Kick-off: mini digital servo with metal gears

Our customer builds steering and control-surface units for a large maker of radio-controlled models. Plastic gears strip when a wheel or a surface hits something, so they want a position servo with metal gears. We plan on 50,000 a year. The large maker reopens prices every year and our customer passes that on to us. Works cost must therefore start at 8.50 euros or less, lead included, and anything we buy in should be a size that several suppliers offer.

What it must do at 6 V:
- stall torque 0.45 N m, and 60 degrees in 0.12 s without load
- work on and off with 1.5 kg on a 10 mm arm
- turn 120 degrees for pulses of 800 to 2200 microseconds
- have no more than 1.5 degrees of play at the output
- survive a hand turning it against its end stops with 0.8 N m
- draw no more than 1.5 A from the receiver, which supplies 4.8 to 6 V

What it must fit:
- a panel cut-out of 36 x 15.5 mm, with rubber mounts for 4.2 mm holes on a 42.5 x 8 mm pattern
- at most 55 mm long over the mounting, 22 mm deep below the panel's face and 16 mm high above it
- the customer's arms: 25-tooth spline, 5.9 mm across, M3 screw
- the receiver's 0.64 mm square pins at 2.54 mm pitch, three in a row

Mass is 30 g at most with the lead. The units see grit and dripping water, so IP42.

Our shop moulds plastics and rubber, turns, mills, stamps, bends and die cuts, cuts gears down to module 0.3, hardens steel and assembles circuit boards. Regular suppliers do castings, sintered and metal injection moulded parts, springs, plating, extrusions and motors.

---

**Which motor, and how much reduction**

The cut-out fixes the body. I take 35.5 x 15 mm, which leaves 0.25 mm a side. With 0.9 mm walls there is 13.2 mm across the inside, so a standard 12 mm brushed motor, 10 mm over its flats and 15 mm long, stands upright in it. At 6 V it runs free at 22,000 rpm and stalls at 2.7 mN m and 1.2 A, inside the receiver's 1.5 A. A coreless motor would start faster, but it costs more and fewer firms make it. The price aim decides for the iron core.

I count on 2.6 mN m behind the lead and the bridge, 78% efficiency for a greased spur train, and 5 mN m lost at a shaft seal. Then 0.45 N m needs a ratio of at least 455 / (2.6 x 0.78) = 224. Speed sets the other end: 60 degrees in 0.12 s is 83.3 rpm, and at 19,900 rpm under the train's drag the ratio may be 239 at most. I have a narrow window, and choose 238.7 because friction in the output's lower bush comes on top of those 455.

**Four stages folded onto two pins**

Three stages would need 6.2 : 1 each. With an 8-tooth pinion at module 0.3, our finest, that is a 50-tooth wheel of 15 mm pitch diameter, as wide as the whole case. So I take four stages: 8:41, 8:35, 9:34 and 11:31. The last has module 0.4, because it carries the most. The largest wheel is 12.9 mm over its tips.

Laid out in a row, the four centre distances add up to 7.35 + 6.45 + 6.45 + 8.55 = 28.8 mm. With the end gears' radii that makes 36.9 mm, longer than the cut-out. I fold the train instead: gears 1 and 3 share pin A, gear 2 runs on pin B, and all axes lie on the case's centre line.

The fold puts pin B only 0.9 mm from the motor's axis, just where the motor pinion comes through the deck. Pin B therefore stands on a turret astride that pinion, and gear 2 becomes a bell that covers the turret. Gear 1 slides in sideways under the turret's roof. Gear 3 has to drop past the output shaft, and at 8.55 mm centres it does so with 8.55 - 5.265 - 3.2 = 0.085 mm to spare. It also runs there, and the centres' tolerance can take 0.055 of that, so run-out and play have yet to be worked out against the 0.03 mm left.

**Metal where the load is**

At stall the tooth forces, from the output back, are 0.45 N m / 6.2 mm = 73 N, then about 33, 9 and 2 N. Two newtons don't need steel, so the motor pinion and first wheel are free-cutting brass, which is quick to turn and hob. Behind them, hardened 42CrMo4 pinions drive wheels of the same steel, tempered. Face widths grow with the load: 0.7, 0.8 and 1.9 mm on the first three wheels.

Each small gear is a wheel pressed on its pinion. A pinion hobbed beside its own wheel would need room for the hob to run out, and there is only 0.4 mm between neighbours. The pinion's teeth run on through a stub turned 0.025 mm over the wheel's bore, and their stumps grip like a knurl.

The pins are bought dowels of 1.2 mm, hardened and ground. Pin A spans 7.85 mm. The last mesh alone presses on it with 73 / cos 20° = 78 N. Taken as a point load in the middle, that bends it with 78 x 7.85 / 4 = 153 N mm, or about 900 MPa. A soft pin would stay bent.

The output gear is one piece of 42CrMo4 from wheel to spline, nickel plated because its end stands in the open. It turns in a 6 x 10 x 2.5 ball bearing at the top and a plain bronze bush inside its underside. A stall load of 45 N at the spline's end gives the upper bearing 45 x 12.25 / 5.8 = 95 N, and about 100 N with its share of the tooth force. The lower one can see 50 N from the arm and 71 N from the teeth in one direction. Together that is 121 N, and the working load gives a third of it.

**A moulded case that holds gear centres**

A milled aluminium middle would hold the centres best and carry heat away, but at 50,000 a year the price aim asks for mouldings. All three case parts are black nylon with 30% glass. The middle one includes the deck, with the motor, potentiometer and board below and the gears above. The deck stands up into the top case as a spigot and locates it.

I ask for 0.055 mm either way on the gear centres. If a pair closes by all of that, it loses 2 x 0.055 x tan 20° = 0.04 mm of backlash, which is all I allow. A few trains will bind and a few will rattle, and the last test has to find them. That stays open: once the moulds' core pins are set after the first shots, the centres must vary less than this, or the pins' sockets must be bored after moulding.

Moulded seats stand 0.05 mm clear of what they hold, and small crush ribs reach 0.04 mm into it. Only the boss inside the lower bush's sleeve is plain, 0.03 mm over the sleeve's bore, because a hand at the stops would flatten ribs there. Its mould is set to that after the first shots. The pins sit in hexagonal sockets, whose corners take the displaced plastic. The motor is pushed between ribs that close on its flats, and a low seat in the bottom cover holds it up, without glue or screws.

**Knowing the angle, and stopping**

A magnet and sensor would not wear, but a 5 kilohm carbon potentiometer is cheaper. It hangs under the deck on one screw. Its shaft rises through the lower bearing's boss into an acetal coupler in the output gear.

A spring pin in the output gear, 4.55 mm from the axis, meets a seat in the deck's wall 80 degrees either side of neutral, well before the potentiometer's own ends at 110. A hand's 0.8 N m puts 176 N on it. The seat is about 1.37 mm wide and 1.7 mm high, which gives 75 MPa in the nylon. The pin is hit 8.2 mm below the upper bearing, so the lower one takes 176 x 8.2 / 5.8 = 249 N. If the hand pushes on a 10 mm arm, its 80 N add up to 80 x 6.45 / 5.8 = 89 N. That makes 338 N, nearly three times the load at stall. Catalogues rate a 4 x 7 x 2 ball bearing, which would fit there, at only about 110 N static, so its races could dent. I use a plain bush of solid bronze instead, on a hardened steel sleeve with a collar that carries the gear's thrust. The sleeve is 4.8 mm across and the bush bears on 1.3 mm of its length, so 338 N is only 54 MPa. The nylon boss inside the sleeve is bent to 338 x 1.25 / 5.7 = 74 MPa, and damp it breaks at about 100. With grease and a friction of 0.1, the bush takes 121 x 2.4 x 0.1 = 29 mN m at stall, which is all I have in hand.

**Wires, water and the way it goes together**

One board, 19.4 x 12.4 mm, lies under the potentiometer. Three wires go to the potentiometer, two to the motor and three out to the plug, and none crosses a moving joint. The flat lead leaves through a soft grommet trapped at the lower seam. An O-ring squeezed 22% seals the shaft. The upper seam is lapped all round, but the lower one only along its long sides, and at the ends the faces just meet.

Assembly starts with the middle case. Gear 1 slides in, and the pins and the bush's sleeve are pressed home. The potentiometer and motor follow from below. Then gear 2, the bush, the output gear and gear 3 drop on in that order, and the top case with its bearing closes the train. Every tooth, bore and thrust face is greased on the way. The board is soldered to the lead and the potentiometer's wires outside the case and stowed, and the motor's tags are soldered last. Four 1.6 x 22 screws from below hold all three case parts. For service the same screws open it. Once the motor's tags are unsoldered, a loop in the potentiometer's wires lets the board come about 10 mm clear.

**Against the brief**

- Stall torque: 2.6 x 238.7 x 0.78 - 5 - 29 = 450 mN m, to be tested. Nothing is left in hand until the faster motor comes. It depends on the grease; dry, I expect about 0.37 N m.
- Speed: 19,900 / 238.7 = 83.4 rpm, 0.12 s for 60 degrees at full speed. There is no slack, and from standstill the run-up comes on top, so this is missed. The motor must be wound for more speed, but at the 1.5 A limit that gains at most √(1.5 / 1.2) = 1.12 times the speed and torque, which covers the bush and leaves 13 ms for the run-up. If its rotor's inertia, worked out and tested, takes longer, a coreless motor must replace it in spite of the price.
- Working load: 0.15 N m, a third of stall; wear is to be tested. At full stall I estimate that the third stage's steel flanks just reach the onset of yield, so the third wheel needs a harder temper before release. A held stall also puts 7.2 W into the motor and its circuit, so the firmware cuts the drive to a quarter after 2 s. The faster motor could push the flanks past yield and the heat up to 9 W at 1.5 A, so for it the firmware also limits the stall torque to what 0.45 N m and the bush need; flanks and heat are to be tested with it.
- Travel: the stops leave 160 degrees. That the pulses give 120 is up to the firmware, to be tested.
- Play: about 1 degree by estimate, but up to 1.7 at the edge of the tolerances. A few in a thousand will miss and be sorted out, until the gear centres are held closer. The bush has about 0.017 mm of play on its sleeve and 0.03 at most, where a ball bearing has about 0.01 inside. Those 0.02 mm more, at the wheel's 6.2 mm, are 0.2 of the 1.7 degrees. If it is turned or wears wider, more will miss; to be tested.
- Hand against the stops: 75 MPa in the seat, 54 MPa in the bush and 74 MPa in its nylon boss; all three are to be tested, and the boss worked out first for its sharp root and a warm case. The upper bearing sees up to 73 + 169 = 242 N, but catalogues rate its size at about 220 N static, so a stronger one must be found.
- Current: 1.2 A at stall with the slower motor, as long as the firmware brakes it before it reverses; to be tested, and again with the faster one, which must stay within 1.5 A.
- Cut-out and mounts: met, with 0.25 mm a side and 4.2 mm holes on 42.5 x 8 mm. The grommet stands 5.8 mm out, so the servo goes in lead end first.
- Size: met, with 49 mm over the ears, 19.6 mm below the panel's face and 14 mm above it, which leaves 2 mm for the rubber under the ears.
- Arm and receiver: met, with the given spline, M3 thread and three-way socket.
- Mass: about 25 g plus 1.5 g of lead, to be weighed.
- IP42: to be tested, first at the ends of the lower seam.
- Bought parts: the ball bearing and the spring pin are standard sizes. Second suppliers for the motor with its knurled shaft, the 1.2 mm dowels, the 22 mm screws, the O-ring and the potentiometer are still to be confirmed.
- Cost: not costed; the sum, lead included, must be held against the 8.50 euros before release. The iron-core motor, carbon potentiometer, brass first stage and moulded case serve it.

**Still with the slower motor**

The model that follows doesn't have the faster motor yet, nor the harder third wheel or the stronger upper bearing. That holds up its release.

design.py (build123d, millimetres) builds the pieces and their assembly, and ends with product, the parts list, where each made piece names the folder of its shop programs. Its other words: bodies: what moves as one, the first standing still; joins: how the copies of a body hold; joints: a tree, each at 0 in the pose drawn; couples: gears, screws, belts and cables; cables: drawn only; order: each copy with the way it comes from, and how far; show: about six seconds of the product at work; yearly: how many are made in a year; spec: the ratings, loads, sizes and flows of such a product; drives: what moves each axis; tools: tool points with their payload; tolerances: datums, sizes and fits that matter, by piece. Part 1 of 2:

FILE: design.py
"""Mini digital metal-gear servo: 35.5 x 15 x 29, 0.45 N m and 0.12 s / 60 deg at 6 V."""

import functools
import math
from typing import NamedTuple

from build123d import *


# ---- Case
CASE_L, CASE_W, CASE_H = 35.5, 15, 29
CASE_R = 1.2  # upright corners
WALL, TOP_WALL = 0.9, 0.8
DRAFT = 0.5  # degrees
LOWER_SEAM, UPPER_SEAM = 2.2, 16.5
SEAM_BREAK = 0.1  # edge break at the seams
LIP_PLAY = 0.05  # a side
LEAD_IN = 0.3
SEAT_ROOM, CRUSH, CRUSH_R = 0.05, 0.04, 0.4  # a side: a moulded seat stands clear of what it holds, and its crush ribs reach into it

# Mounting ears: panel cut-out 36 x 15.5, holes 42.5 x 8 for the usual rubber mounts
EAR_SPAN, EAR_W, EAR_T, EAR_Z = 49, 14.8, 2, 19.6
EAR_R, THROAT_R, EAR_EDGE_R, EAR_BLEND_R = 1, 0.3, 0.15, 0.4
MOUNT_X, MOUNT_Y, MOUNT_D, THROAT_W = 42.5, 8, 4.2, 2.4

# Top case: shoulders that fall toward both ends, and the crown between them
SHOULDER_Z, SHOULDER_END_Z, SHOULDER_R, SHOULDER_BLEND_R = 28.5, 25.4, 0.3, 2
SHOULDER_X = (-10.2, 9.4)
CROWN_L, CROWN_W, CROWN_R = 28, 13.2, 0.15
CROWN_FOOT_Z, CROWN_FOOT_X, CROWN_FOOT_W = 25.4, (-16, 16.6), 13.6
BOSS_D, BOSS_Z, BOSS_R = 12.6, 29.6, 0.2
FRAME_X, FRAME_L, FRAME_RIM, FRAME_H = 7.05, 8.7, 0.5, 0.4
LABEL_T, LABEL_PLAY, LABEL_R = 0.2, 0.1, 0.3
CEILING_Z = 28
SHAFT_HOLE_D = 6.1  # the O-ring runs in it

# Case screws
SCREW_D, SCREW_L, SCREW_HEAD_D, SCREW_HEAD_H = 1.6, 22, 3, 1.33
SCREW_PITCH, SCREW_TIP_D, SCREW_TIP_L = 0.72, 0.3, 1.28
SCREW_X, SCREW_Y = 15.85, 5.6
SCREW_CLEAR_D, SCREW_PILOT_D, SCREW_PILOT_Z = 1.8, 1.35, 24.9
POST_R, ROOM_R = 1.7, 0.3  # corner posts round the screws
HEAD_ROOM_R, HEAD_SEAT_Z = 1.6, 1.35

# Bottom cover
COVER_BEVEL, COVER_LIP_T, COVER_LIP_H = 1.1, 0.8, 0.9
DIMPLE_D, DIMPLE_DEPTH = 1.6, 0.25


class Teeth(NamedTuple):
    """Involute teeth. shift and trim, by which the tips are turned down, are in modules; backlash is taken off the tooth's thickness."""

    module: float
    count: int
    shift: float
    backlash: float
    trim: float = 0
    pressure_angle: float = 20

    @property
    def pitch_r(self):
        return self.module * self.count / 2

    @property
    def tip_r(self):
        return self.pitch_r + self.module * (1 + self.shift - self.trim)

    @property
    def root_r(self):
        return self.pitch_r - self.module * (1.25 - self.shift)


# ---- Gear train: four greased spur stages, 8:41, 8:35, 9:34 and 11:31, in all 238.7 : 1
# Behind the brass first stage, hardened pinions drive wheels of tempered steel (yield 900 MPa), whose flanks bear 1600 MPa; a stall gives them 1150 to 1400 at the pitch line.
MODULE = 0.3
LAST_MODULE, LAST_CENTRES = 0.4, 8.55  # at these centres gear 3 drops past the output shaft's shoulder
SHIFT = 0.45  # pinions outward and wheels inward, against undercut
BACKLASH = 0.03  # off the wheels' teeth
MOTOR_PINION, PINION_1, PINION_2 = (Teeth(MODULE, count, SHIFT, 0.01, 0.1) for count in (8, 8, 9))
WHEEL_1, WHEEL_2, WHEEL_3 = (Teeth(MODULE, count, -SHIFT, BACKLASH) for count in (41, 35, 34))
PINION_3, OUTPUT_WHEEL = Teeth(LAST_MODULE, 11, 0.75, 0.01, 0.15), Teeth(LAST_MODULE, 31, -0.35, BACKLASH)
OUTPUT_X = -6.7
PIN_A_X = OUTPUT_X + LAST_CENTRES
PIN_B_X = PIN_A_X + WHEEL_3.pitch_r + PINION_2.pitch_r
MOTOR_X = PIN_A_X + WHEEL_1.pitch_r + MOTOR_PINION.pitch_r
PIN_D, PIN_A_L, PIN_B_L, PIN_CHAMFER = 1.2, 12, 8, 0.12
PIN_PRESS, SOCKET_MOUTH = 0.04, 0.2  # the pins' sockets are hexagons, this much tight across flats, and open out at the mouth
CENTRES_TOLERANCE = 0.055  # either way, on each mesh's centres; the moulds' core pins are set to it after the first shots
GEAR_BORE_D = 1.23  # broached; pressing the wheel on closes it by 0.013 at most
GEAR_FLOAT, GEAR_GAP = 0.15, 0.4  # end play, and the room over a wheel: that play, the mouldings' 0.1 and 0.15 for tilt and wobble
PRESS = 0.025  # a pinion's toothed stub is this much over its wheel's reamed bore
EDGE = 0.1  # chamfer of the small gears
HUB_D, HUB_PROUD = 1.85, 0.15  # a pinion's plain ends are the thrust faces
MOTOR_PINION_Z, MOTOR_PINION_L = 17.85, 1.2
WHEEL_1_T, WHEEL_1_BORE_D = 0.7, 2.5
WHEEL_2_T, WHEEL_2_BORE_D = 0.8, 2.5
BELL_D, BELL_ROOM_D, BELL_ROOF_T = 6.8, 5.6, 1.2  # gear 2 covers the turret
WHEEL_3_T, WHEEL_3_BORE_D = 1.9, 4.5

# ---- Deck
DECK_UNDER_Z, DECK_Z = 17, 17.9
ROOM_STEP_Z, UPPER_ROOM_L, UPPER_ROOM_W = 15.6, 32, 11.5
GEAR_1_Z, PIN_A_Z, PIN_BOSS_D = 18, 16, 2.6
TURRET_D, TURRET_L, TURRET_Z, TURRET_FOOT_Z = 5.3, 2, 21.9, 18.9
PINION_ROOM_D, PINION_ROOM_Z, PIN_B_Z = 3.5, 19.3, 19.9
WHEEL_GAP = 0.2  # at each side of the lane in which gear 1 slides under the turret's roof
POT_BOSS_D = 4.8
STOP_WALL_W, STOP_WALL_Z, STOP_SEAT_DEPTH = 11.6, 19.8, 0.45
RIB_T, MOTOR_RIB_PITCH, MOTOR_RIB_Z, POT_RIB_PITCH, BOARD_LEDGE_Y = 1, 4.4, 9.6, 5.6, 5.5
LANE_X = (PIN_A_X - WHEEL_1.tip_r - WHEEL_GAP, PIN_A_X + WHEEL_1.tip_r + WHEEL_GAP)
WHEEL_2_Z = GEAR_1_Z + HUB_PROUD + WHEEL_1_T + GEAR_GAP
GEAR_3_Z = WHEEL_2_Z + WHEEL_2_T + GEAR_GAP
WHEEL_2_TOP_Z = TURRET_Z + HUB_PROUD + BELL_ROOF_T
WHEEL_3_Z = WHEEL_2_TOP_Z + GEAR_GAP
GEAR_TOP_Z = WHEEL_3_Z + WHEEL_3_T + HUB_PROUD
PINION_1_L, PINION_2_L, PINION_3_L = GEAR_3_Z - GEAR_1_Z, GEAR_TOP_Z - TURRET_Z, GEAR_TOP_Z - GEAR_3_Z
SOCKET_Z = GEAR_TOP_Z + GEAR_FLOAT  # thrust faces in the top case

# ---- Output gear. Spline: the servo horn standard, a V serration of 25 teeth and 5.9 across, with its M3 horn screw
SPLINE_TEETH, SPLINE_D, SPLINE_ROOT_D, SPLINE_LAND = 25, 5.9, 5.36, 0.06
SPLINE_Z, SPLINE_TOP_Z, SPLINE_CHAMFER = 29.45, 33.6, 0.35
GROOVE_D, GROOVE_W = 4.85, 1  # the serration runs out into the O-ring's groove
O_RING_D, O_RING_CORD = 4.8, 0.8  # squeezed 22%
HORN_SCREW_D, HORN_THREAD_L, HORN_DRILL_D, HORN_DRILL_L, HORN_SINK_D = 3, 5.5, 2.5, 7, 3.3
OUTPUT_Z, SHANK_D = 20.1, 6.4
RELIEF_D, RELIEF_H = 6, 0.3  # clears the lower bearing's sleeve
COUPLER_D, COUPLER_L, COUPLER_PRESS = 4, 2, 0.04  # a plastic insert drives the potentiometer
KEY_W, KEY_R, KEY_H, KEY_PLAY = 1.6, 1.8, 0.8, 0.1  # its lug lets it in one way only
GATE_ROOM = 0.5  # the lug ends in a flat, this far short of its notch's end, for the gate's vestige
KEY_END = KEY_R + (KEY_W + KEY_PLAY) / 2 - GATE_ROOM
STOP_PIN_D, STOP_PIN_L, STOP_PIN_WALL, STOP_PIN_SLOT, STOP_PIN_CHAMFER = 1.5, 5, 0.3, 0.1, 0.15
STOP_PIN_R, STOP_PIN_DEPTH = 4.55, 3
TRAVEL = 120  # degrees for pulses of 800 to 2200 us
STOP_TRAVEL = 160  # between the stop pin's two seats


class Bearing(NamedTuple):
    bore: float
    outside: float
    width: float
    ball: float = 0  # a plain bearing has none
    balls: int = 0


# ---- Bought units
UPPER_BEARING, LOWER_BEARING = Bearing(6, 10, 2.5, 1.2, 11), Bearing(4, 7, 2)  # MR106, and our own bronze bush on a steel sleeve
SLEEVE_D, COLLAR_D, COLLAR_T, BUSH_PLAY = 4.8, 6.4, 0.5, 0.015  # the bush turns on the sleeve and stands on its collar
BOSS_PRESS = 0.03  # the deck's plain boss is this much over the sleeve's bore, and widens the sleeve by up to 0.005
UPPER_BEARING_Z, BEARING_CHAMFER, RACE_PLAY = 25.9, 0.1, 0.005
RING_PLAY, NICKEL = 0.014, 0.004  # the upper bearing's standing ring is pressed on crush ribs; the output gear slides into its turning ring and over the lower bush, with 0.006 of play once plated
OUTPUT_FLOAT, SHAFT_FLOAT = 0.15, 0.05  # end play of the output gear, and of the shafts in motor and potentiometer
HOUSING_WEB_W, HOUSING_RELIEF_D, HOUSING_RELIEF_H = 6, 8.8, 0.1
MOTOR_D, MOTOR_FLATS, MOTOR_L = 12, 10, 15
MOTOR_NOSE_D, MOTOR_NOSE_H, MOTOR_TAIL_D, MOTOR_TAIL_H = 4, 0.7, 4.5, 0.6
MOTOR_SHAFT_D, MOTOR_LEAD_IN = 1, 1.5
KNURL_D = 1.015  # the shaft's end has a straight knurl, 1.12 over its crests, drawn plain at its mean diameter
MOTOR_TAG_Y, MOTOR_TAG = 3.8, (1.4, 0.3, 0.95)
POT_W, POT_H, POT_R, POT_BUSH_D, POT_BUSH_H = 9.6, 4.5, 1.5, 3, 0.8
POT_SHAFT_D, POT_FLAT, POT_PLAY, POT_LUG_PITCH, POT_LUG, POT_LUG_OUT = 2, 1.5, 0.1, 2.4, (0.3, 0.9, 1.6), 0.9
POT_SCREW_L, POT_SCREW_OUT, POT_SCREW_HEAD_D, POT_SCREW_BOSS_D = 5, 1.7, 5, 3.2
POT_NIP = 0.1  # the boss is this much short, so that the head clamps the potentiometer
POT_Z = DECK_UNDER_Z - POT_H
POT_SCREW_X = OUTPUT_X - POT_W / 2 - POT_SCREW_OUT

# ---- Board and its pad
BOARD_L, BOARD_W, BOARD_T, BOARD_X, BOARD_Z = 19.4, 12.4, 0.8, -6.7, 7.6
BOARD_NOTCH, BOARD_R = 2.5, 0.6
LEAD_PAD_X, POT_PAD_Y, PAD_PITCH, MOTOR_PAD_X, MOTOR_PAD_Y = -4.85, 4.8, 1.8, 8.35, 4.9  # from the board's middle
WIRE_HOLE_D = 0.7
VOLTS, STALL_AMPS = 6, 1.2
PAD_X, PAD_L, PAD_W, PAD_T, PAD_R, PAD_SQUEEZE = BOARD_X, 7, 8, 1.5, 1, 0.5
PAD_POST_D = 6

# ---- Grommet, lead and plug
NECK_W, NECK_H = 5.4, 2.9  # as it sits in the wall's notch
NECK_SQUEEZE, LEAD_GRIP = 0.3, 0.1  # the free neck is this much larger, and the bore this much under the lead
FLANGE_W, FLANGE_H, FLANGE_T, GROMMET_R = 6.2, 4.1, 1, 0.5
NOSE_L, NOSE_W, NOSE_H = 4.8, 5.8, 3.4
LEAD_D, WIRE_D, POT_WIRE_D = 1.2, 0.8, 0.6
LOOP_X, LOOP_Z, LOOP_R, LOOP_PITCH = -10.5, 10.7, 2.7, 0.7  # the service loop of the potentiometer's wires
LEAD_Z = LOWER_SEAM + NECK_H / 2
# Plug: the three-way 2.54 servo socket for 0.64 square pins, keyed by two bevels
PLUG_L, PLUG_W, PLUG_H, PLUG_BEVEL, PLUG_PITCH = 14, 7.9, 2.7, 0.6, 2.54
PLUG_CAVITY, PLUG_MOUTH, PLUG_FRONT_T, PLUG_WINDOW = 1.7, 0.9, 1, (3, 1.4)
CONTACT_L, CONTACT_BOX_L, CONTACT_BORE, CONTACT_BARREL_D = 11, 6, 0.64, 1.6
PLUG_AT, PLUG_TURN = (-9, 21.5), -20
LEAD_BEND_R, COIL_R, COIL_Y, COIL_TURNS, COIL_PITCH = 7, 8, 18, 3.25, 1.25

ON_BASE = (Align.CENTER, Align.CENTER, Align.MIN)
HANGING = (Align.CENTER, Align.CENTER, Align.MAX)
SCREW_PLACES = [(sx * SCREW_X, sy * SCREW_Y) for sx in (-1, 1) for sy in (-1, 1)]
LEAD_PADS = [(LEAD_PAD_X, k * PAD_PITCH) for k in (-1, 0, 1)]
POT_PADS = [(k * PAD_PITCH, POT_PAD_Y) for k in (-1, 0, 1)]
MOTOR_PADS = [(MOTOR_PAD_X, k * MOTOR_PAD_Y) for k in (-1, 1)]


def lean(height):
    """How far a drafted face moves over that height."""
    return height * math.tan(math.radians(DRAFT))


def polar(radius, degrees):
    return radius * math.cos(math.radians(degrees)), radius * math.sin(math.radians(degrees))


def level(z):
    return Plane.XY.offset(z)


# ---------------------------------------------------------------- Shared outlines
def room_outline(length, width, post_r, corner_r=ROOM_R):
    """A room's plan, with a post round each of the four screws."""
    with BuildSketch() as room:
        Rectangle(length, width)
        with Locations(*[(x + math.copysign(post_r, x), y + math.copysign(post_r, y)) for x, y in SCREW_PLACES]):
            RectangleRounded(4 * post_r, 4 * post_r, post_r, mode=Mode.SUBTRACT)
        fillet(room.vertices().filter_by(lambda v: abs(v.X) > length / 2 - 0.01 or abs(v.Y) > width / 2 - 0.01), corner_r)
    return room.sketch


def drafted(plan, wide_z, narrow_z):
    """The plan as it is at wide_z, narrowing by the draft toward narrow_z."""
    with BuildPart() as prism:
        extrude(level(wide_z) * plan, amount=narrow_z - wide_z)
        draft(prism.faces().filter_by(lambda f: abs(f.normal_at().Z) < 0.1), level(wide_z), math.copysign(DRAFT, narrow_z - wide_z))
    return prism.part


def motor_outline(play=0.0):
    with BuildSketch() as can:
        Circle(MOTOR_D / 2 + play)
        Rectangle(2 * MOTOR_D, MOTOR_FLATS + 2 * play, mode=Mode.INTERSECT)
    return can.sketch


def ribbed_bore(d, ribs):
    """A moulded seat round a part of diameter d."""
    with BuildSketch() as seat:
        Circle(d / 2 + SEAT_ROOM)
        with PolarLocations(d / 2 - CRUSH + CRUSH_R, ribs, 180 / ribs):
            Circle(CRUSH_R, mode=Mode.SUBTRACT)
    return seat.sketch


def pin_socket():
    """Its flats give way to the pin, and its corners take what is pushed aside, so the boss isn't stretched."""
    with BuildSketch() as socket:
        RegularPolygon((PIN_D - PIN_PRESS) / 2, 6, major_radius=False)
    return socket.sketch


def shoulder_profile(inset=0.0):
    """The top case's flank, seen from the side."""
    with BuildSketch() as flank:
        Polygon((-CASE_L / 2, 0), (CASE_L / 2, 0), (CASE_L / 2, SHOULDER_END_Z - inset), (SHOULDER_X[1], SHOULDER_Z - inset),
                (SHOULDER_X[0], SHOULDER_Z - inset), (-CASE_L / 2, SHOULDER_END_Z - inset), align=None)
        fillet(flank.vertices().group_by(Axis.Y)[-1], SHOULDER_BLEND_R - inset)
    return flank.sketch


def gear_outline(teeth, tip_r=None):
    """All teeth of a gear, the first one centred on +x."""
    tip_r, pressure = tip_r or teeth.tip_r, math.radians(teeth.pressure_angle)
    base_r = teeth.pitch_r * math.cos(pressure)
    thickness = teeth.module * (math.pi / 2 + 2 * teeth.shift * math.tan(pressure)) - teeth.backlash

    def half_tooth(r):
        roll = math.acos(min(base_r / r, 1))
        return math.degrees(thickness / (2 * teeth.pitch_r) + math.tan(pressure) - pressure - math.tan(roll) + roll)

    foot_r = max(base_r, teeth.root_r)
    radii = [foot_r + (tip_r - foot_r) * f for f in (0, 0.15, 0.4, 0.7, 1)]
    step, foot, tip = 360 / teeth.count, half_tooth(foot_r), half_tooth(tip_r)
    with BuildSketch() as outline:
        with BuildLine():
            for middle in (k * step for k in range(teeth.count)):
                for side in (-1, 1):
                    Spline(*[polar(r, middle + side * half_tooth(r)) for r in radii])
                    if foot_r > teeth.root_r:
                        Line(polar(teeth.root_r, middle + side * foot), polar(foot_r, middle + side * foot))
                CenterArc((0, 0), tip_r, middle - tip, 2 * tip)
                CenterArc((0, 0), teeth.root_r, middle + foot, step - 2 * foot)
        make_face()
    return outline.sketch


def serration():
    """The spline's corners as (radius, degrees): straight flanks between narrow lands, the first tooth centred on +x."""
    step, land = 360 / SPLINE_TEETH, math.degrees(SPLINE_LAND / SPLINE_D)
    tooth = [(SPLINE_D / 2, land), (SPLINE_ROOT_D / 2, step / 2 - land), (SPLINE_ROOT_D / 2, step / 2 + land), (SPLINE_D / 2, step - land)]
    return [(r, k * step + angle) for k in range(SPLINE_TEETH) for r, angle in tooth]


def turned(*points):
    """A half section (radius, z), to be revolved about z."""
    with BuildSketch(Plane.XZ) as half:
        Polygon(*points, align=None)
    return half.sketch


# ---------------------------------------------------------------- Top case
@functools.cache
def top_case_skin():
    with BuildPart() as crown:
        with BuildSketch(level(CROWN_FOOT_Z)):
            with Locations((sum(CROWN_FOOT_X) / 2, 0)):
                Rectangle(CROWN_FOOT_X[1] - CROWN_FOOT_X[0], CROWN_FOOT_W)
        with BuildSketch(level(CASE_H)):
            Rectangle(CROWN_L, CROWN_W)
        loft(ruled=True)
        fillet(crown.edges().filter_by(lambda e: e.center().Z > CROWN_FOOT_Z + 1), CROWN_R)

    with BuildPart() as ears:  # with their open slots
        with BuildSketch(level(EAR_Z)) as outline:
            RectangleRounded(EAR_SPAN, EAR_W, EAR_R)
            with GridLocations(MOUNT_X, MOUNT_Y, 2, 2):
                Circle(MOUNT_D / 2, mode=Mode.SUBTRACT)
            with GridLocations(EAR_SPAN, MOUNT_Y, 2, 2):
                Rectangle(EAR_SPAN - MOUNT_X, THROAT_W, mode=Mode.SUBTRACT)
            fillet(outline.vertices().filter_by(lambda v: abs(abs(abs(v.Y) - MOUNT_Y / 2) - THROAT_W / 2) < 0.01), THROAT_R)
        extrude(amount=EAR_T)
        fillet(ears.edges().group_by(Axis.Z)[-1], EAR_EDGE_R)

    with BuildPart() as skin:
        with BuildSketch(level(EAR_Z)) as plan:
            RectangleRounded(CASE_L, CASE_W, CASE_R)
        extrude(amount=CASE_H - EAR_Z, taper=DRAFT)
        extrude(Plane.XZ * shoulder_profile(), amount=CASE_W, both=True, mode=Mode.INTERSECT)
        roof = skin.faces().filter_by(lambda f: f.normal_at().Z > 0.5)
        fillet([e for e in roof.edges() if e.geom_type != GeomType.LINE or e.length < CASE_W - 1 or abs(e.center().Y) > 1], SHOULDER_R)
        extrude(level(EAR_Z) * plan.sketch_local, amount=UPPER_SEAM - EAR_Z, taper=DRAFT)
        chamfer(skin.edges().group_by(Axis.Z)[0], SEAM_BREAK)
        add(crown.part)
        add(ears.part)

        # A blend at the root of each ear
        with BuildSketch(Plane.XZ):
            with Locations((CASE_L / 2 - lean(EAR_T), EAR_Z + EAR_T)):
                Rectangle(2 * EAR_BLEND_R, 2 * EAR_BLEND_R)
                with Locations((EAR_BLEND_R, EAR_BLEND_R)):
                    Circle(EAR_BLEND_R, mode=Mode.SUBTRACT)
            mirror(about=Plane.YZ)
        extrude(amount=CASE_W / 2 - CASE_R, both=True)

        # Round boss over the upper bearing
        with Locations((OUTPUT_X, 0, CASE_H)):
            Cylinder(BOSS_D / 2, BOSS_Z - CASE_H, align=ON_BASE)
        fillet(skin.edges().group_by(Axis.Z)[-1], BOSS_R)

        # Frame round the label
        with BuildSketch(level(CASE_H)):
            with Locations((FRAME_X, 0)):
                RectangleRounded(FRAME_L, CROWN_W - 2 * CROWN_R, LABEL_R)
                RectangleRounded(FRAME_L - 2 * FRAME_RIM, CROWN_W - 2 * FRAME_RIM, LABEL_R, mode=Mode.SUBTRACT)
        extrude(amount=FRAME_H)
    return skin.part


def make_top_case():
    bearing_top = UPPER_BEARING_Z + UPPER_BEARING.width
    pocket_r, lip_z = UPPER_BEARING.outside / 2, bearing_top + HOUSING_RELIEF_H
    with BuildPart() as room:  # the gear chamber
        add(drafted(room_outline(CASE_L - 2 * TOP_WALL, CASE_W - 2 * TOP_WALL, POST_R), UPPER_SEAM, CEILING_Z))
        extrude(Plane.XZ * shoulder_profile(1), amount=CASE_W, both=True, mode=Mode.INTERSECT)
        with BuildSketch(level(CROWN_FOOT_Z)):
            Rectangle(CROWN_L, CROWN_FOOT_W - 2)
        with BuildSketch(level(CEILING_Z)):
            Rectangle(CROWN_L - 2, CROWN_W - 2)
        loft(ruled=True)

        # Bearing housing, tied to both flanks, and the bosses of the two pins
        with BuildSketch(level(UPPER_BEARING_Z)):
            with Locations((OUTPUT_X, 0)):
                Circle(pocket_r + WALL)
                Rectangle(HOUSING_WEB_W, CASE_W)
                Rectangle(PIN_B_X - OUTPUT_X, RIB_T, align=(Align.MIN, Align.CENTER))
        extrude(amount=CASE_H - UPPER_BEARING_Z, mode=Mode.SUBTRACT)
        with BuildSketch(level(SOCKET_Z)):
            with Locations((PIN_A_X, 0), (PIN_B_X, 0)):
                Circle(PIN_BOSS_D / 2)
        extrude(amount=CASE_H - SOCKET_Z, mode=Mode.SUBTRACT)

    with BuildPart() as case:
        add(top_case_skin())
        add(room.part, mode=Mode.SUBTRACT)

        # Bearing pocket: its floor bears on the outer ring only; above it the O-ring's bore
        with BuildPart(mode=Mode.PRIVATE) as pocket:
            extrude(level(UPPER_BEARING_Z) * ribbed_bore(UPPER_BEARING.outside, 8), amount=UPPER_BEARING.width)
            revolve(turned((0, UPPER_BEARING_Z), (pocket_r + LEAD_IN, UPPER_BEARING_Z), (pocket_r - LEAD_IN, UPPER_BEARING_Z + 2 * LEAD_IN),
                           (HOUSING_RELIEF_D / 2, bearing_top), (HOUSING_RELIEF_D / 2, lip_z), (SHAFT_HOLE_D / 2 + SOCKET_MOUTH, lip_z),
                           (SHAFT_HOLE_D / 2, lip_z + SOCKET_MOUTH), (SHAFT_HOLE_D / 2, BOSS_Z), (0, BOSS_Z)))
        with Locations((OUTPUT_X, 0)):
            add(pocket.part, mode=Mode.SUBTRACT)

        # Pin sockets and pilot holes of the case screws
        for x, pin_top in ((PIN_A_X, PIN_A_Z + PIN_A_L), (PIN_B_X, PIN_B_Z + PIN_B_L)):
            extrude(Pos(x, 0, SOCKET_Z) * pin_socket(), amount=pin_top + GEAR_FLOAT - SOCKET_Z, mode=Mode.SUBTRACT)
            with Locations((x, 0, SOCKET_Z)):
                Cone(PIN_D / 2 + SOCKET_MOUTH, PIN_D / 2 - PIN_PRESS, LEAD_IN, align=ON_BASE, mode=Mode.SUBTRACT)
        with Locations(*[(x, y, UPPER_SEAM) for x, y in SCREW_PLACES]):
            Cylinder(SCREW_PILOT_D / 2, SCREW_PILOT_Z - UPPER_SEAM, align=ON_BASE, mode=Mode.SUBTRACT)
            Cone(SCREW_CLEAR_D / 2, SCREW_PILOT_D / 2, 2 * LEAD_IN, align=ON_BASE, mode=Mode.SUBTRACT)
    return case.part


# ---------------------------------------------------------------- Middle case
@functools.cache
def middle_case_skin():
    with BuildPart() as turret:  # stands astride the motor pinion and carries pin B over the rim of gear 1
        with BuildSketch(level(DECK_Z)):
            with Locations((PIN_B_X, 0)):
                Circle(TURRET_D / 2)
            with Locations((LANE_X[1], 0)):
                Rectangle(TURRET_L, CASE_W, align=(Align.MIN, Align.CENTER), mode=Mode.INTERSECT)
            with Locations((PIN_B_X, 0)):
                Circle(PIN_BOSS_D / 2)
        extrude(amount=TURRET_Z - DECK_Z)
        draft(turret.faces().filter_by(lambda f: abs(f.normal_at().Z) < 0.1), level(DECK_Z), DRAFT)
        with BuildSketch(level(DECK_Z)):
            with Locations((MOTOR_X, 0)):
                Circle(MOTOR_NOSE_D / 2 + WALL)
            with Locations((LANE_X[1], 0)):
                Rectangle(CASE_W, CASE_W, align=(Align.MIN, Align.CENTER), mode=Mode.INTERSECT)
        extrude(amount=TURRET_FOOT_Z - DECK_Z)

    with BuildPart() as boss:  # of the lower bearing
        seat_r, seat_top = LOWER_BEARING.bore / 2, OUTPUT_Z + LOWER_BEARING.width
        with Locations((0, 0, OUTPUT_Z)):
            Cylinder(seat_r + BOSS_PRESS / 2, LOWER_BEARING.width, align=ON_BASE)
        revolve(turned((0, OUTPUT_Z), (seat_r + LEAD_IN, OUTPUT_Z), (seat_r + LEAD_IN, seat_top - 2 * LEAD_IN), (seat_r - LEAD_IN, seat_top), (0, seat_top)), mode=Mode.INTERSECT)

        # Its foot, and a wall across the deck with a hollow seat for the stop pin at each end of the travel
        stops = [polar(STOP_PIN_R, 180 + side * STOP_TRAVEL / 2) for side in (-1, 1)]
        with BuildSketch(level(DECK_Z)):
            with Locations((stops[0][0] + STOP_PIN_D / 2 - STOP_SEAT_DEPTH, 0)):
                Rectangle(POT_BOSS_D, STOP_WALL_W, align=(Align.MIN, Align.CENTER))
            with Locations(*stops):
                Circle(STOP_PIN_D / 2, mode=Mode.SUBTRACT)
        extrude(amount=STOP_WALL_Z - DECK_Z)
        with Locations((0, 0, DECK_Z)):
            Cylinder(POT_BOSS_D / 2, OUTPUT_Z - DECK_Z, align=ON_BASE)
        with Locations((LANE_X[0] - OUTPUT_X, 0, DECK_Z)):
            Box(CASE_W, CASE_W, OUTPUT_Z - DECK_Z, align=(Align.MIN, Align.CENTER, Align.MIN), mode=Mode.SUBTRACT)

    with BuildPart() as skin:
        with BuildSketch(level(LOWER_SEAM)):
            RectangleRounded(CASE_L, CASE_W, CASE_R)
        extrude(amount=UPPER_SEAM - LOWER_SEAM, taper=DRAFT)
        chamfer(skin.edges().group_by(Axis.Z)[0], SEAM_BREAK)

        # The deck stands up into the top case and locates it
        inset = 2 * (TOP_WALL + LIP_PLAY)
        extrude(level(UPPER_SEAM) * room_outline(CASE_L - inset, CASE_W - inset, POST_R + LIP_PLAY), amount=DECK_Z - UPPER_SEAM)
        chamfer(skin.edges().group_by(Axis.Z)[-1], LEAD_IN)
        add(turret.part)
        with Locations((OUTPUT_X, 0)):
            add(boss.part)
        with Locations((PIN_A_X, 0, DECK_Z)):
            Cylinder(PIN_BOSS_D / 2, GEAR_1_Z - DECK_Z, align=ON_BASE)

        # Sockets of the gear pins
        for x, floor, top in ((PIN_A_X, PIN_A_Z, GEAR_1_Z), (PIN_B_X, PIN_B_Z, TURRET_Z)):
            extrude(Pos(x, 0, floor) * pin_socket(), amount=top - floor, mode=Mode.SUBTRACT)
            with Locations((x, 0, top)):
                Cone(PIN_D / 2 - PIN_PRESS, PIN_D / 2 + PIN_CHAMFER, LEAD_IN, align=HANGING, mode=Mode.SUBTRACT)
    return skin.part


def make_middle_case():
    ledge_z = BOARD_Z + BOARD_T
    with BuildPart() as room:  # for motor, potentiometer and board
        add(drafted(room_outline(CASE_L - 2 * WALL, CASE_W - 2 * WALL, POST_R), LOWER_SEAM, ROOM_STEP_Z))
        extrude(level(ROOM_STEP_Z) * room_outline(UPPER_ROOM_L, UPPER_ROOM_W, POST_R + TOP_WALL, EDGE), amount=DECK_UNDER_Z - ROOM_STEP_Z)

    with BuildPart() as motor_ribs:  # a partition, two ribs on each flat and one at the end; they close on the can toward the deck
        with BuildSketch(level(DECK_UNDER_Z)):
            with Locations((MOTOR_X - MOTOR_D / 2 - RIB_T / 2 + 2 * CRUSH, 0)):
                Rectangle(RIB_T, CASE_W - WALL)
            with Locations((MOTOR_X, 0)):
                with GridLocations(MOTOR_RIB_PITCH, 0, 2, 1):
                    Rectangle(RIB_T, CASE_W - WALL)
            with Locations((MOTOR_X + MOTOR_D / 2 - RIB_T, 0)):
                Rectangle(CASE_L / 2 - WALL / 2 - MOTOR_X - MOTOR_D / 2 + RIB_T, RIB_T, align=(Align.MIN, Align.CENTER))
        extrude(amount=MOTOR_RIB_Z - DECK_UNDER_Z, taper=DRAFT)
        mouth = Pos(MOTOR_X, 0, MOTOR_RIB_Z)
        extrude(mouth * motor_outline(lean(DECK_UNDER_Z - MOTOR_RIB_Z) - CRUSH), amount=DECK_UNDER_Z - MOTOR_RIB_Z, taper=DRAFT, mode=Mode.SUBTRACT)
        extrude(mouth * motor_outline(LEAD_IN), amount=MOTOR_LEAD_IN, taper=20, mode=Mode.SUBTRACT)

    with BuildPart() as pot_ribs:  # they key the potentiometer, and the board bears on their ends
        with BuildSketch(level(DECK_UNDER_Z)):
            with Locations((OUTPUT_X, 0)):
                with GridLocations(POT_RIB_PITCH, 0, 2, 1):
                    Rectangle(RIB_T, CASE_W - WALL)
        extrude(amount=ledge_z - DECK_UNDER_Z, taper=DRAFT)
        key_y, ledge_y = POT_W / 2 + POT_PLAY, BOARD_LEDGE_Y
        with BuildSketch(Plane.YZ):
            half = [(ledge_y, ledge_z), (key_y + lean(POT_H), POT_Z), (key_y, DECK_UNDER_Z)]
            Polygon(*half, *[(-y, z) for y, z in reversed(half)], align=None)
        extrude(amount=-CASE_L, mode=Mode.SUBTRACT)

    with BuildPart() as case:
        add(middle_case_skin())
        add(room.part, mode=Mode.SUBTRACT)
        add(motor_ribs.part.intersect(room.part))
        add(pot_ribs.part.intersect(room.part))

        # Boss of the screw that holds the potentiometer up
        with BuildSketch(mode=Mode.PRIVATE) as boss:
            with Locations((POT_SCREW_X, 0)):
                Circle(POT_SCREW_BOSS_D / 2)
                Rectangle((CASE_L - WALL) / 2 + POT_SCREW_X, RIB_T, align=(Align.MAX, Align.CENTER))
        add(drafted(boss.sketch, DECK_UNDER_Z, POT_Z + POT_NIP).intersect(room.part))
        with Locations((POT_SCREW_X, 0, POT_Z + POT_NIP)):
            Cylinder(SCREW_PILOT_D / 2, DECK_Z - POT_Z, align=ON_BASE, mode=Mode.SUBTRACT)
            Cone(SCREW_CLEAR_D / 2, SCREW_PILOT_D / 2, LEAD_IN, align=ON_BASE, mode=Mode.SUBTRACT)

        # Boss under the socket of pin A
        with Locations((PIN_A_X, 0, DECK_UNDER_Z)):
            Cylinder(PIN_BOSS_D / 2 - EDGE, DECK_UNDER_Z - PIN_A_Z + TOP_WALL, align=HANGING)
        extrude(Pos(PIN_A_X, 0, PIN_A_Z) * pin_socket(), amount=DECK_UNDER_Z - PIN_A_Z, mode=Mode.SUBTRACT)

        # Ribbed seats centre the potentiometer's bush and the motor's nose; their shafts pass on through the deck
        for x, d, height in ((OUTPUT_X, POT_BUSH_D, POT_BUSH_H), (MOTOR_X, MOTOR_NOSE_D, MOTOR_NOSE_H)):
            extrude(Pos(x, 0, DECK_UNDER_Z) * ribbed_bore(d, 4), amount=height + EDGE, mode=Mode.SUBTRACT)
            with Locations((x, 0, DECK_UNDER_Z)):
                Cone(d / 2 + LEAD_IN, d / 2 - EDGE, LEAD_IN + EDGE, align=ON_BASE, mode=Mode.SUBTRACT)
        with Locations((OUTPUT_X, 0, DECK_UNDER_Z)):
            Cylinder(POT_SHAFT_D / 2 + POT_PLAY, CASE_H, align=ON_BASE, mode=Mode.SUBTRACT)
        with BuildSketch(level(DECK_UNDER_Z)):
            with Locations((MOTOR_X, 0)):
                Circle(PINION_ROOM_D / 2)
            with Locations((PIN_B_X, 0)):
                Circle(PIN_BOSS_D / 2 + EDGE)
        extrude(amount=PINION_ROOM_Z - DECK_UNDER_Z, mode=Mode.SUBTRACT)

        height = UPPER_SEAM - LOWER_SEAM
        with Locations(*[(x, y, LOWER_SEAM) for x, y in SCREW_PLACES]):
            Cone(SCREW_CLEAR_D / 2 + lean(height), SCREW_CLEAR_D / 2, height, align=ON_BASE, mode=Mode.SUBTRACT)
        with Locations((-CASE_L / 2, 0, LOWER_SEAM)):
            Box(4 * WALL, NECK_W, NECK_H, align=ON_BASE, mode=Mode.SUBTRACT)  # notch for the grommet
    return case.part


# ---------------------------------------------------------------- Bottom cover
def cover_tray():
    with BuildPart() as tray:
        extrude(level(WALL) * room_outline(CASE_L - 2 * WALL, CASE_W - 2 * WALL, HEAD_ROOM_R + COVER_LIP_T), amount=LOWER_SEAM - WALL)
        with BuildPart(mode=Mode.INTERSECT) as bevelled:
            with Locations((0, 0, WALL)):
                Box(CASE_L - 2 * WALL, CASE_W - 2 * WALL, LOWER_SEAM, align=ON_BASE)
            chamfer(bevelled.edges().group_by(Axis.Z)[0], COVER_BEVEL / 2)
    return tray.part


def make_bottom_cover():
    with BuildPart() as cover:
        with BuildSketch():
            RectangleRounded(CASE_L, CASE_W, CASE_R)
        extrude(amount=LOWER_SEAM)
        chamfer(cover.edges().group_by(Axis.Z)[0], COVER_BEVEL)

        # The screw heads lie in notches at the corners
        with BuildSketch():
            with Locations(*[(x + math.copysign(HEAD_ROOM_R, x), y + math.copysign(HEAD_ROOM_R, y)) for x, y in SCREW_PLACES]):
                RectangleRounded(4 * HEAD_ROOM_R, 4 * HEAD_ROOM_R, HEAD_ROOM_R)
        extrude(amount=HEAD_SEAT_Z, mode=Mode.SUBTRACT)
        with Locations(*SCREW_PLACES):
            Cylinder(SCREW_CLEAR_D / 2, LOWER_SEAM, align=ON_BASE, mode=Mode.SUBTRACT)

        # Tray, with a lip along each side that enters the middle case
        add(cover_tray(), mode=Mode.SUBTRACT)
        lip_y = CASE_W / 2 - WALL - LIP_PLAY
        with BuildSketch(Plane.YZ):
            Polygon((lip_y - COVER_LIP_T, WALL), (lip_y + LIP_PLAY, WALL), (lip_y + LIP_PLAY, LOWER_SEAM), (lip_y, LOWER_SEAM), (lip_y, LOWER_SEAM + COVER_LIP_H - LEAD_IN),
                    (lip_y - LEAD_IN, LOWER_SEAM + COVER_LIP_H), (lip_y - COVER_LIP_T, LOWER_SEAM + COVER_LIP_H), align=None)
            mirror(about=Plane.YZ)
        extrude(amount=SCREW_X - POST_R - LIP_PLAY, both=True)

        # A ring presses the board's pad, and a low seat presses the motor up against the deck
        ring_h = BOARD_Z - PAD_T + PAD_SQUEEZE - WALL
        with Locations((PAD_X, 0, WALL)):
            Cone(PAD_POST_D / 2 + lean(ring_h), PAD_POST_D / 2, ring_h, align=ON_BASE)
            Cone(PAD_POST_D / 2 - COVER_LIP_T - lean(ring_h), PAD_POST_D / 2 - COVER_LIP_T, ring_h, align=ON_BASE, mode=Mode.SUBTRACT)
        with Locations((MOTOR_X, 0, WALL)):
            Cylinder(MOTOR_TAIL_D / 2, DECK_UNDER_Z - MOTOR_L - MOTOR_TAIL_H + CRUSH - WALL, align=ON_BASE)

        # Dimple in the middle of the underside, backed by a pad
        with Locations((0, 0, WALL)):
            Cone(DIMPLE_D / 2 + WALL, DIMPLE_D / 2, DIMPLE_DEPTH, align=ON_BASE)
        Cone(DIMPLE_D / 2, DIMPLE_D / 2 - DIMPLE_DEPTH, DIMPLE_DEPTH, align=ON_BASE, mode=Mode.SUBTRACT)
    return cover.part


# ---------------------------------------------------------------- Gears
SHAFT_TOP, SPLINE_FOOT, WHEEL_TOP = SPLINE_TOP_Z - OUTPUT_Z, SPLINE_Z - OUTPUT_Z, WHEEL_2_TOP_Z - OUTPUT_Z
SHAFT_SHOULDER, JOURNAL_TOP, RECESS_FLOOR = UPPER_BEARING_Z - OUTPUT_FLOAT - OUTPUT_Z, SPLINE_FOOT - GROOVE_W, LOWER_BEARING.width + RELIEF_H
JOURNAL_R, SEAT_R = (UPPER_BEARING.bore - RING_PLAY) / 2, (LOWER_BEARING.outside + RING_PLAY) / 2
# The output gear's turned faces as (radius, z), with the wheel's underside on z = 0
SPLINE_PROFILE = [(SPLINE_D / 2 - SPLINE_CHAMFER, SHAFT_TOP), (SPLINE_D / 2, SHAFT_TOP - SPLINE_CHAMFER), (SPLINE_D / 2, SPLINE_FOOT)]
GROOVE_PROFILE = [(GROOVE_D / 2, SPLINE_FOOT), (GROOVE_D / 2, JOURNAL_TOP)]
SHAFT_PROFILE = [(JOURNAL_R - EDGE, JOURNAL_TOP), (JOURNAL_R, JOURNAL_TOP - LEAD_IN), (JOURNAL_R, SHAFT_SHOULDER), (SHANK_D / 2, SHAFT_SHOULDER),
                 (SHANK_D / 2, WHEEL_TOP), (OUTPUT_WHEEL.tip_r - EDGE, WHEEL_TOP), (OUTPUT_WHEEL.tip_r, WHEEL_TOP - EDGE)]
RIM_PROFILE = [(OUTPUT_WHEEL.tip_r, EDGE), (OUTPUT_WHEEL.tip_r - EDGE, 0)]
RECESS_PROFILE = [(SEAT_R + EDGE, 0), (SEAT_R, LEAD_IN), (SEAT_R, LOWER_BEARING.width), (RELIEF_D / 2, LOWER_BEARING.width), (RELIEF_D / 2, RECESS_FLOOR),
                  (COUPLER_D / 2 + EDGE, RECESS_FLOOR), (COUPLER_D / 2, RECESS_FLOOR + LEAD_IN), (COUPLER_D / 2, RECESS_FLOOR + COUPLER_L)]


def drill_point(d):
    return d / 2 / math.tan(math.radians(140 / 2))


def make_output_gear():
    top = SHAFT_TOP
    with BuildPart() as gear:
        revolve(turned((0, RECESS_FLOOR + COUPLER_L), (0, top), *SPLINE_PROFILE, *GROOVE_PROFILE, *SHAFT_PROFILE, *RIM_PROFILE, *RECESS_PROFILE))
        with BuildSketch():
            Circle(OUTPUT_WHEEL.tip_r + 1)
            add(gear_outline(OUTPUT_WHEEL, OUTPUT_WHEEL.tip_r + 0.01), mode=Mode.SUBTRACT)
        extrude(amount=WHEEL_TOP, mode=Mode.SUBTRACT)
        with BuildSketch(level(SPLINE_FOOT)):
            Circle(SPLINE_D)
            Polygon(*[polar(*corner) for corner in serration()], align=None, mode=Mode.SUBTRACT)
        extrude(amount=top - SPLINE_FOOT, mode=Mode.SUBTRACT)

        # M3 for the horn screw
        revolve(turned((0, top), (HORN_SINK_D / 2, top), (HORN_SCREW_D / 2, top - (HORN_SINK_D - HORN_SCREW_D) / 2), (HORN_SCREW_D / 2, top - HORN_THREAD_L),
                       (HORN_DRILL_D / 2, top - HORN_THREAD_L), (HORN_DRILL_D / 2, top - HORN_DRILL_L), (0, top - HORN_DRILL_L - drill_point(HORN_DRILL_D))), mode=Mode.SUBTRACT)

        # Notch for the coupler's lug, and the stop pin's hole under a tooth
        with BuildSketch(level(RECESS_FLOOR)):
            SlotCenterPoint((KEY_R / 2, 0), (KEY_R, 0), KEY_W + KEY_PLAY)
        extrude(amount=KEY_H + KEY_PLAY, mode=Mode.SUBTRACT)
        with Locations((STOP_PIN_R, 0)):
            Cylinder(STOP_PIN_D / 2, WHEEL_TOP, align=ON_BASE, mode=Mode.SUBTRACT)
    return gear.part


def coupler_hole():
    """A D with room all round the potentiometer's shaft; one crush rib pushes the shaft onto its flat."""
    with BuildPart() as hole:
        with BuildSketch():
            Circle(POT_SHAFT_D / 2 + POT_PLAY)
            with Locations((POT_FLAT - POT_SHAFT_D / 2, 0)):
                Rectangle(POT_SHAFT_D, 2 * POT_SHAFT_D, align=(Align.MIN, Align.CENTER), mode=Mode.SUBTRACT)
            with Locations((CRUSH - CRUSH_R - POT_SHAFT_D / 2, 0)):
                Circle(CRUSH_R, mode=Mode.SUBTRACT)
        extrude(amount=COUPLER_L)
        Cone(POT_SHAFT_D / 2 + LEAD_IN, POT_SHAFT_D / 2 - 2 * LEAD_IN, 2 * LEAD_IN, align=ON_BASE)
    return hole.part


def make_coupler():
    with BuildPart() as coupler:
        Cylinder((COUPLER_D + COUPLER_PRESS) / 2, COUPLER_L, align=ON_BASE)
        chamfer(coupler.edges().group_by(Axis.Z)[-1], LEAD_IN)
        with BuildSketch():
            SlotCenterPoint((KEY_R / 2, 0), (KEY_R, 0), KEY_W)
            Rectangle(KEY_END, KEY_W, align=(Align.MIN, Align.CENTER), mode=Mode.INTERSECT)
        extrude(amount=KEY_H)
        add(coupler_hole(), mode=Mode.SUBTRACT)
    return coupler.part


def pinion_profile(teeth, length, stub_d=0.0, wheel_t=0.0):
    """A pinion blank's outside from z = 0 up: a plain end, the stub that is pressed into the wheel, and the teeth."""
    end = [(teeth.tip_r, length - EDGE), (teeth.tip_r - EDGE, length)]
    if not stub_d:
        return [(teeth.tip_r - EDGE, 0), (teeth.tip_r, EDGE), *end]
    hub_r, stub_r, shoulder = HUB_D / 2, (stub_d + PRESS) / 2, HUB_PROUD + wheel_t
    return [(hub_r, 0), (hub_r, HUB_PROUD), (stub_r - EDGE / 2, HUB_PROUD), (stub_r, HUB_PROUD + EDGE), (stub_r, shoulder), (teeth.tip_r, shoulder), *end]


def pinion(teeth, bore_d, profile, hub_l=0.0):
    """The teeth run on through the stub, where their stumps grip the wheel like a knurl; hub_l: a second plain end."""
    length = profile[-1][1]
    with BuildPart() as blank:
        revolve(turned((0, 0), *profile, (0, length)))
        with BuildSketch():
            Circle(teeth.tip_r + 1)
            add(gear_outline(teeth, teeth.tip_r + 0.01), mode=Mode.SUBTRACT)
        extrude(amount=length, mode=Mode.SUBTRACT)
        if hub_l:
            with Locations((0, 0, length)):
                Cylinder(HUB_D / 2, hub_l, align=ON_BASE)
        Hole(bore_d / 2)
    return blank.part


def flat_wheel(teeth, thickness, bore_d):
    """The pinion enters the bore at the top."""
    with BuildPart() as wheel:
        extrude(gear_outline(teeth), amount=thickness)
        with Locations((0, 0, thickness)):
            CounterSinkHole(bore_d / 2, bore_d / 2 + EDGE, counter_sink_angle=90)
    return wheel.part


MOTOR_PINION_PROFILE = pinion_profile(MOTOR_PINION, MOTOR_PINION_L)
PINION_1_PROFILE = pinion_profile(PINION_1, PINION_1_L - HUB_PROUD, WHEEL_1_BORE_D, WHEEL_1_T)
PINION_2_PROFILE = pinion_profile(PINION_2, PINION_2_L - HUB_PROUD, WHEEL_2_BORE_D, BELL_ROOF_T)
PINION_3_PROFILE = pinion_profile(PINION_3, PINION_3_L, WHEEL_3_BORE_D, WHEEL_3_T)


def make_motor_pinion():
    return pinion(MOTOR_PINION, MOTOR_SHAFT_D, MOTOR_PINION_PROFILE)


def make_pinion_1():
    return pinion(PINION_1, GEAR_BORE_D, PINION_1_PROFILE, HUB_PROUD)


def make_pinion_2():
    return pinion(PINION_2, GEAR_BORE_D, PINION_2_PROFILE, HUB_PROUD)


def make_pinion_3():
    return pinion(PINION_3, GEAR_BORE_D, PINION_3_PROFILE)


def make_wheel_1():
    return flat_wheel(WHEEL_1, WHEEL_1_T, WHEEL_1_BORE_D)


def make_wheel_2():
    height = WHEEL_2_TOP_Z - WHEEL_2_Z
    with BuildPart() as wheel:
        extrude(gear_outline(WHEEL_2), amount=WHEEL_2_T)
        Cylinder(BELL_D / 2, height, align=ON_BASE)
        chamfer(wheel.edges().group_by(Axis.Z)[-1], 2 * EDGE)
        Cylinder(BELL_ROOM_D / 2, height - BELL_ROOF_T, align=ON_BASE, mode=Mode.SUBTRACT)
        with Locations((0, 0, height)):
            CounterSinkHole(WHEEL_2_BORE_D / 2, WHEEL_2_BORE_D / 2 + EDGE, counter_sink_angle=90)
    return wheel.part


def make_wheel_3():
    return flat_wheel(WHEEL_3, WHEEL_3_T, WHEEL_3_BORE_D)


def make_lower_sleeve():
    """Hardened; it sits on the deck's boss, collar down."""
    bore_r, sleeve_r, top = LOWER_BEARING.bore / 2, SLEEVE_D / 2, LOWER_BEARING.width
    with BuildPart() as sleeve:
        revolve(turned((bore_r + EDGE, 0), (COLLAR_D / 2, 0), (COLLAR_D / 2, COLLAR_T), (sleeve_r, COLLAR_T), (sleeve_r, top - EDGE),
                       (sleeve_r - EDGE, top), (bore_r + EDGE, top), (bore_r, top - EDGE), (bore_r, EDGE)))
    return sleeve.part


def make_lower_bush():
    with BuildPart() as bush:
        Cylinder(LOWER_BEARING.outside / 2, LOWER_BEARING.width - COLLAR_T, align=ON_BASE)
        Hole((SLEEVE_D + BUSH_PLAY) / 2)
        chamfer(bush.edges().filter_by(GeomType.CIRCLE), EDGE)
    return bush.part

# ---------------------------------------------------------------- Board, pad, label, grommet
def board_corners(inset=0.0):
    """The board has a notch for each screw post at the lead's end."""
    x, y = BOARD_L / 2 - inset, BOARD_W / 2 - inset
    half = [(x, y), (BOARD_NOTCH - x, y), (BOARD_NOTCH - x, y - BOARD_NOTCH), (-x, y - BOARD_NOTCH)]
    return half + [(u, -v) for u, v in reversed(half)]


def board_outline():
    with BuildSketch() as outline:
        Polygon(*board_corners(), align=None)
        fillet(outline.vertices(), BOARD_R)
    return outline.sketch


def make_board():
    with BuildPart() as board:
        with BuildSketch():
            add(board_outline())
            with Locations(*LEAD_PADS, *POT_PADS, *MOTOR_PADS):
                Circle(WIRE_HOLE_D / 2, mode=Mode.SUBTRACT)
        extrude(amount=BOARD_T)
    return board.part


def make_insulating_pad():
    with BuildPart() as pad:
        with BuildSketch():
            RectangleRounded(PAD_L, PAD_W, PAD_R)
        extrude(amount=PAD_T)
    return pad.part


LABEL_L, LABEL_W = FRAME_L - 2 * (FRAME_RIM + LABEL_PLAY), CROWN_W - 2 * (FRAME_RIM + LABEL_PLAY)


def make_label():
    with BuildPart() as label:
        with BuildSketch():
            RectangleRounded(LABEL_L, LABEL_W, LABEL_R)
        extrude(amount=LABEL_T)
    return label.part


def grommet_bore():
    with BuildSketch() as bore:
        SlotOverall(3 * LEAD_D - LEAD_GRIP, LEAD_D - LEAD_GRIP)
    return bore.sketch


def make_grommet():
    """Along x, with the case's outer face at x = 0 and the nose toward -x."""
    neck_l = WALL + LIP_PLAY
    with BuildPart() as grommet:
        with BuildSketch(Plane.YZ):
            Rectangle(NECK_W + NECK_SQUEEZE, NECK_H + NECK_SQUEEZE)
        extrude(amount=neck_l)
        with BuildSketch(Plane.YZ.offset(neck_l), Plane.YZ.offset(-FLANGE_T)):
            RectangleRounded(FLANGE_W, FLANGE_H, GROMMET_R)
        extrude(amount=FLANGE_T)
        with BuildSketch(Plane.YZ.offset(-FLANGE_T)):
            RectangleRounded(NOSE_W, NOSE_H, GROMMET_R)
        with BuildSketch(Plane.YZ.offset(-FLANGE_T - NOSE_L)):
            RectangleRounded(NECK_W, NECK_H, GROMMET_R)
        loft(ruled=True)
        extrude(Plane.YZ * grommet_bore(), amount=2 * NOSE_L, both=True, mode=Mode.SUBTRACT)
    return grommet.part


# ---------------------------------------------------------------- Bought parts
def cross_head_screw(length, head_d):
    """Thread-forming screw; the head bears on z = 0."""
    with BuildPart() as screw:
        Cylinder(head_d / 2, SCREW_HEAD_H, align=ON_BASE)
        fillet(screw.edges().group_by(Axis.Z)[-1], SCREW_HEAD_H / 2)
        revolve(turned((0, 0), (0, -length), (SCREW_TIP_D / 2, -length), (SCREW_D / 2, SCREW_TIP_L - length), (SCREW_D / 2, 0)))
        with BuildPart(mode=Mode.PRIVATE) as recess:
            with Locations((0, 0, SCREW_HEAD_H)):
                Box(SCREW_D * 1.2, SCREW_D / 4, SCREW_HEAD_H, align=HANGING)
                Box(SCREW_D / 4, SCREW_D * 1.2, SCREW_HEAD_H, align=HANGING)
                Cone(SCREW_D / 4, SCREW_D * 0.55, SCREW_HEAD_H * 0.75, align=HANGING, mode=Mode.INTERSECT)
        add(recess.part, mode=Mode.SUBTRACT)
    return screw.part


def make_case_screw():
    return cross_head_screw(SCREW_L, SCREW_HEAD_D)


def make_pot_screw():
    return cross_head_screw(POT_SCREW_L, POT_SCREW_HEAD_D)


def dowel(length):
    with BuildPart() as pin:
        Cylinder(PIN_D / 2, length, align=ON_BASE)
        chamfer(pin.edges().filter_by(GeomType.CIRCLE), PIN_CHAMFER)
    return pin.part


def make_pin_a():
    return dowel(PIN_A_L)


def make_pin_b():
    return dowel(PIN_B_L)


def make_stop_pin():
    """Slotted spring pin, as it sits in its drilled hole; the slot faces outward, away from both seats."""
    with BuildPart() as pin:
        Cylinder(STOP_PIN_D / 2, STOP_PIN_L, align=ON_BASE)
        chamfer(pin.edges().filter_by(GeomType.CIRCLE), STOP_PIN_CHAMFER)
        Hole(STOP_PIN_D / 2 - STOP_PIN_WALL)
        Box(STOP_PIN_D, STOP_PIN_SLOT, STOP_PIN_L, align=(Align.MAX, Align.CENTER, Align.MIN), mode=Mode.SUBTRACT)
    return pin.part


def bearing_ring(bearing, inner):
    # One ring with its raceway; the balls are drawn as part of the inner one, without their cage
    race_r, land = (bearing.bore + bearing.outside) / 4, bearing.ball * 0.35
    r0, r1 = (bearing.bore / 2, race_r - land) if inner else (race_r + land, bearing.outside / 2)
    with BuildPart() as ring:
        with BuildSketch(Plane.XZ) as half:
            with Locations((r0, 0)):
                Rectangle(r1 - r0, bearing.width, align=(Align.MIN, Align.MIN))
            chamfer(half.vertices().group_by(Axis.X)[0 if inner else -1], BEARING_CHAMFER)
            with Locations((race_r, bearing.width / 2)):
                Circle(bearing.ball / 2 + (-0.03 if inner else RACE_PLAY), mode=Mode.SUBTRACT)
        revolve()
        if inner:
            with Locations((0, 0, bearing.width / 2)):
                with PolarLocations(race_r, bearing.balls, 180 / bearing.balls):
                    Sphere(bearing.ball / 2)
    return ring.part


def make_upper_bearing_inner():
    return bearing_ring(UPPER_BEARING, True)


def make_upper_bearing_outer():
    return bearing_ring(UPPER_BEARING, False)


def make_o_ring():
    with BuildPart() as ring:
        Torus((O_RING_D + O_RING_CORD) / 2, O_RING_CORD / 2)
    return ring.part


def make_motor_can():
    """The front face lies on z = 0."""
    with BuildPart() as can:
        extrude(motor_outline(), amount=-MOTOR_L)
        fillet(can.edges().group_by(Axis.Z)[-1], 0.4)
        Cylinder(MOTOR_NOSE_D / 2, MOTOR_NOSE_H, align=ON_BASE)
        with Locations((0, 0, -MOTOR_L)):
            Cylinder(MOTOR_TAIL_D / 2, MOTOR_TAIL_H, align=HANGING)
            with GridLocations(0, 2 * MOTOR_TAG_Y, 1, 2):
                Box(*MOTOR_TAG, align=HANGING)
            Cylinder(MOTOR_SHAFT_D / 2 + 0.02, MOTOR_L + MOTOR_NOSE_H, align=ON_BASE, mode=Mode.SUBTRACT)
    return can.part


def make_motor_shaft():
    with BuildPart() as shaft:
        with Locations((0, 0, SHAFT_FLOAT - MOTOR_L)):
            Cylinder(MOTOR_SHAFT_D / 2, MOTOR_L - SHAFT_FLOAT + MOTOR_PINION_Z + MOTOR_PINION_L - DECK_UNDER_Z, align=ON_BASE)
        with Locations((0, 0, MOTOR_PINION_Z - DECK_UNDER_Z)):
            Cylinder(KNURL_D / 2, MOTOR_PINION_L, align=ON_BASE)
        chamfer(shaft.edges().group_by(Axis.Z)[-1], EDGE)
    return shaft.part


def make_pot_body():
    """The mounting face lies on z = 0; three solder lugs hang at the +x side."""
    with BuildPart() as pot:
        with BuildSketch():
            RectangleRounded(POT_W, POT_W, POT_R)
        extrude(amount=-POT_H)
        Cylinder(POT_BUSH_D / 2, POT_BUSH_H, align=ON_BASE)
        with Locations((POT_W / 2 + POT_LUG_OUT, 0, -POT_H / 2)):
            with GridLocations(0, POT_LUG_PITCH, 1, 3):
                Box(*POT_LUG, align=HANGING)
                Box(POT_LUG_OUT, POT_LUG[1], POT_LUG[0], align=(Align.MAX, Align.CENTER, Align.MAX))
        with Locations((0, 0, WALL - POT_H)):
            Cylinder(POT_SHAFT_D / 2 + 0.02, POT_H + POT_BUSH_H, align=ON_BASE, mode=Mode.SUBTRACT)
    return pot.part


def make_pot_shaft():
    """One flat, which faces -x at mid travel."""
    foot, flat_z = WALL + SHAFT_FLOAT - POT_H, OUTPUT_Z + LOWER_BEARING.width - DECK_UNDER_Z
    with BuildPart() as shaft:
        with Locations((0, 0, foot)):
            Cylinder(POT_SHAFT_D / 2, flat_z + COUPLER_L - foot, align=ON_BASE)
        with Locations((POT_SHAFT_D / 2 - POT_FLAT, 0, flat_z)):
            Box(POT_SHAFT_D, POT_SHAFT_D, COUPLER_L, align=(Align.MAX, Align.CENTER, Align.MIN), mode=Mode.SUBTRACT)
        chamfer(shaft.edges().group_by(Axis.Z)[-1], 2 * EDGE)
    return shaft.part
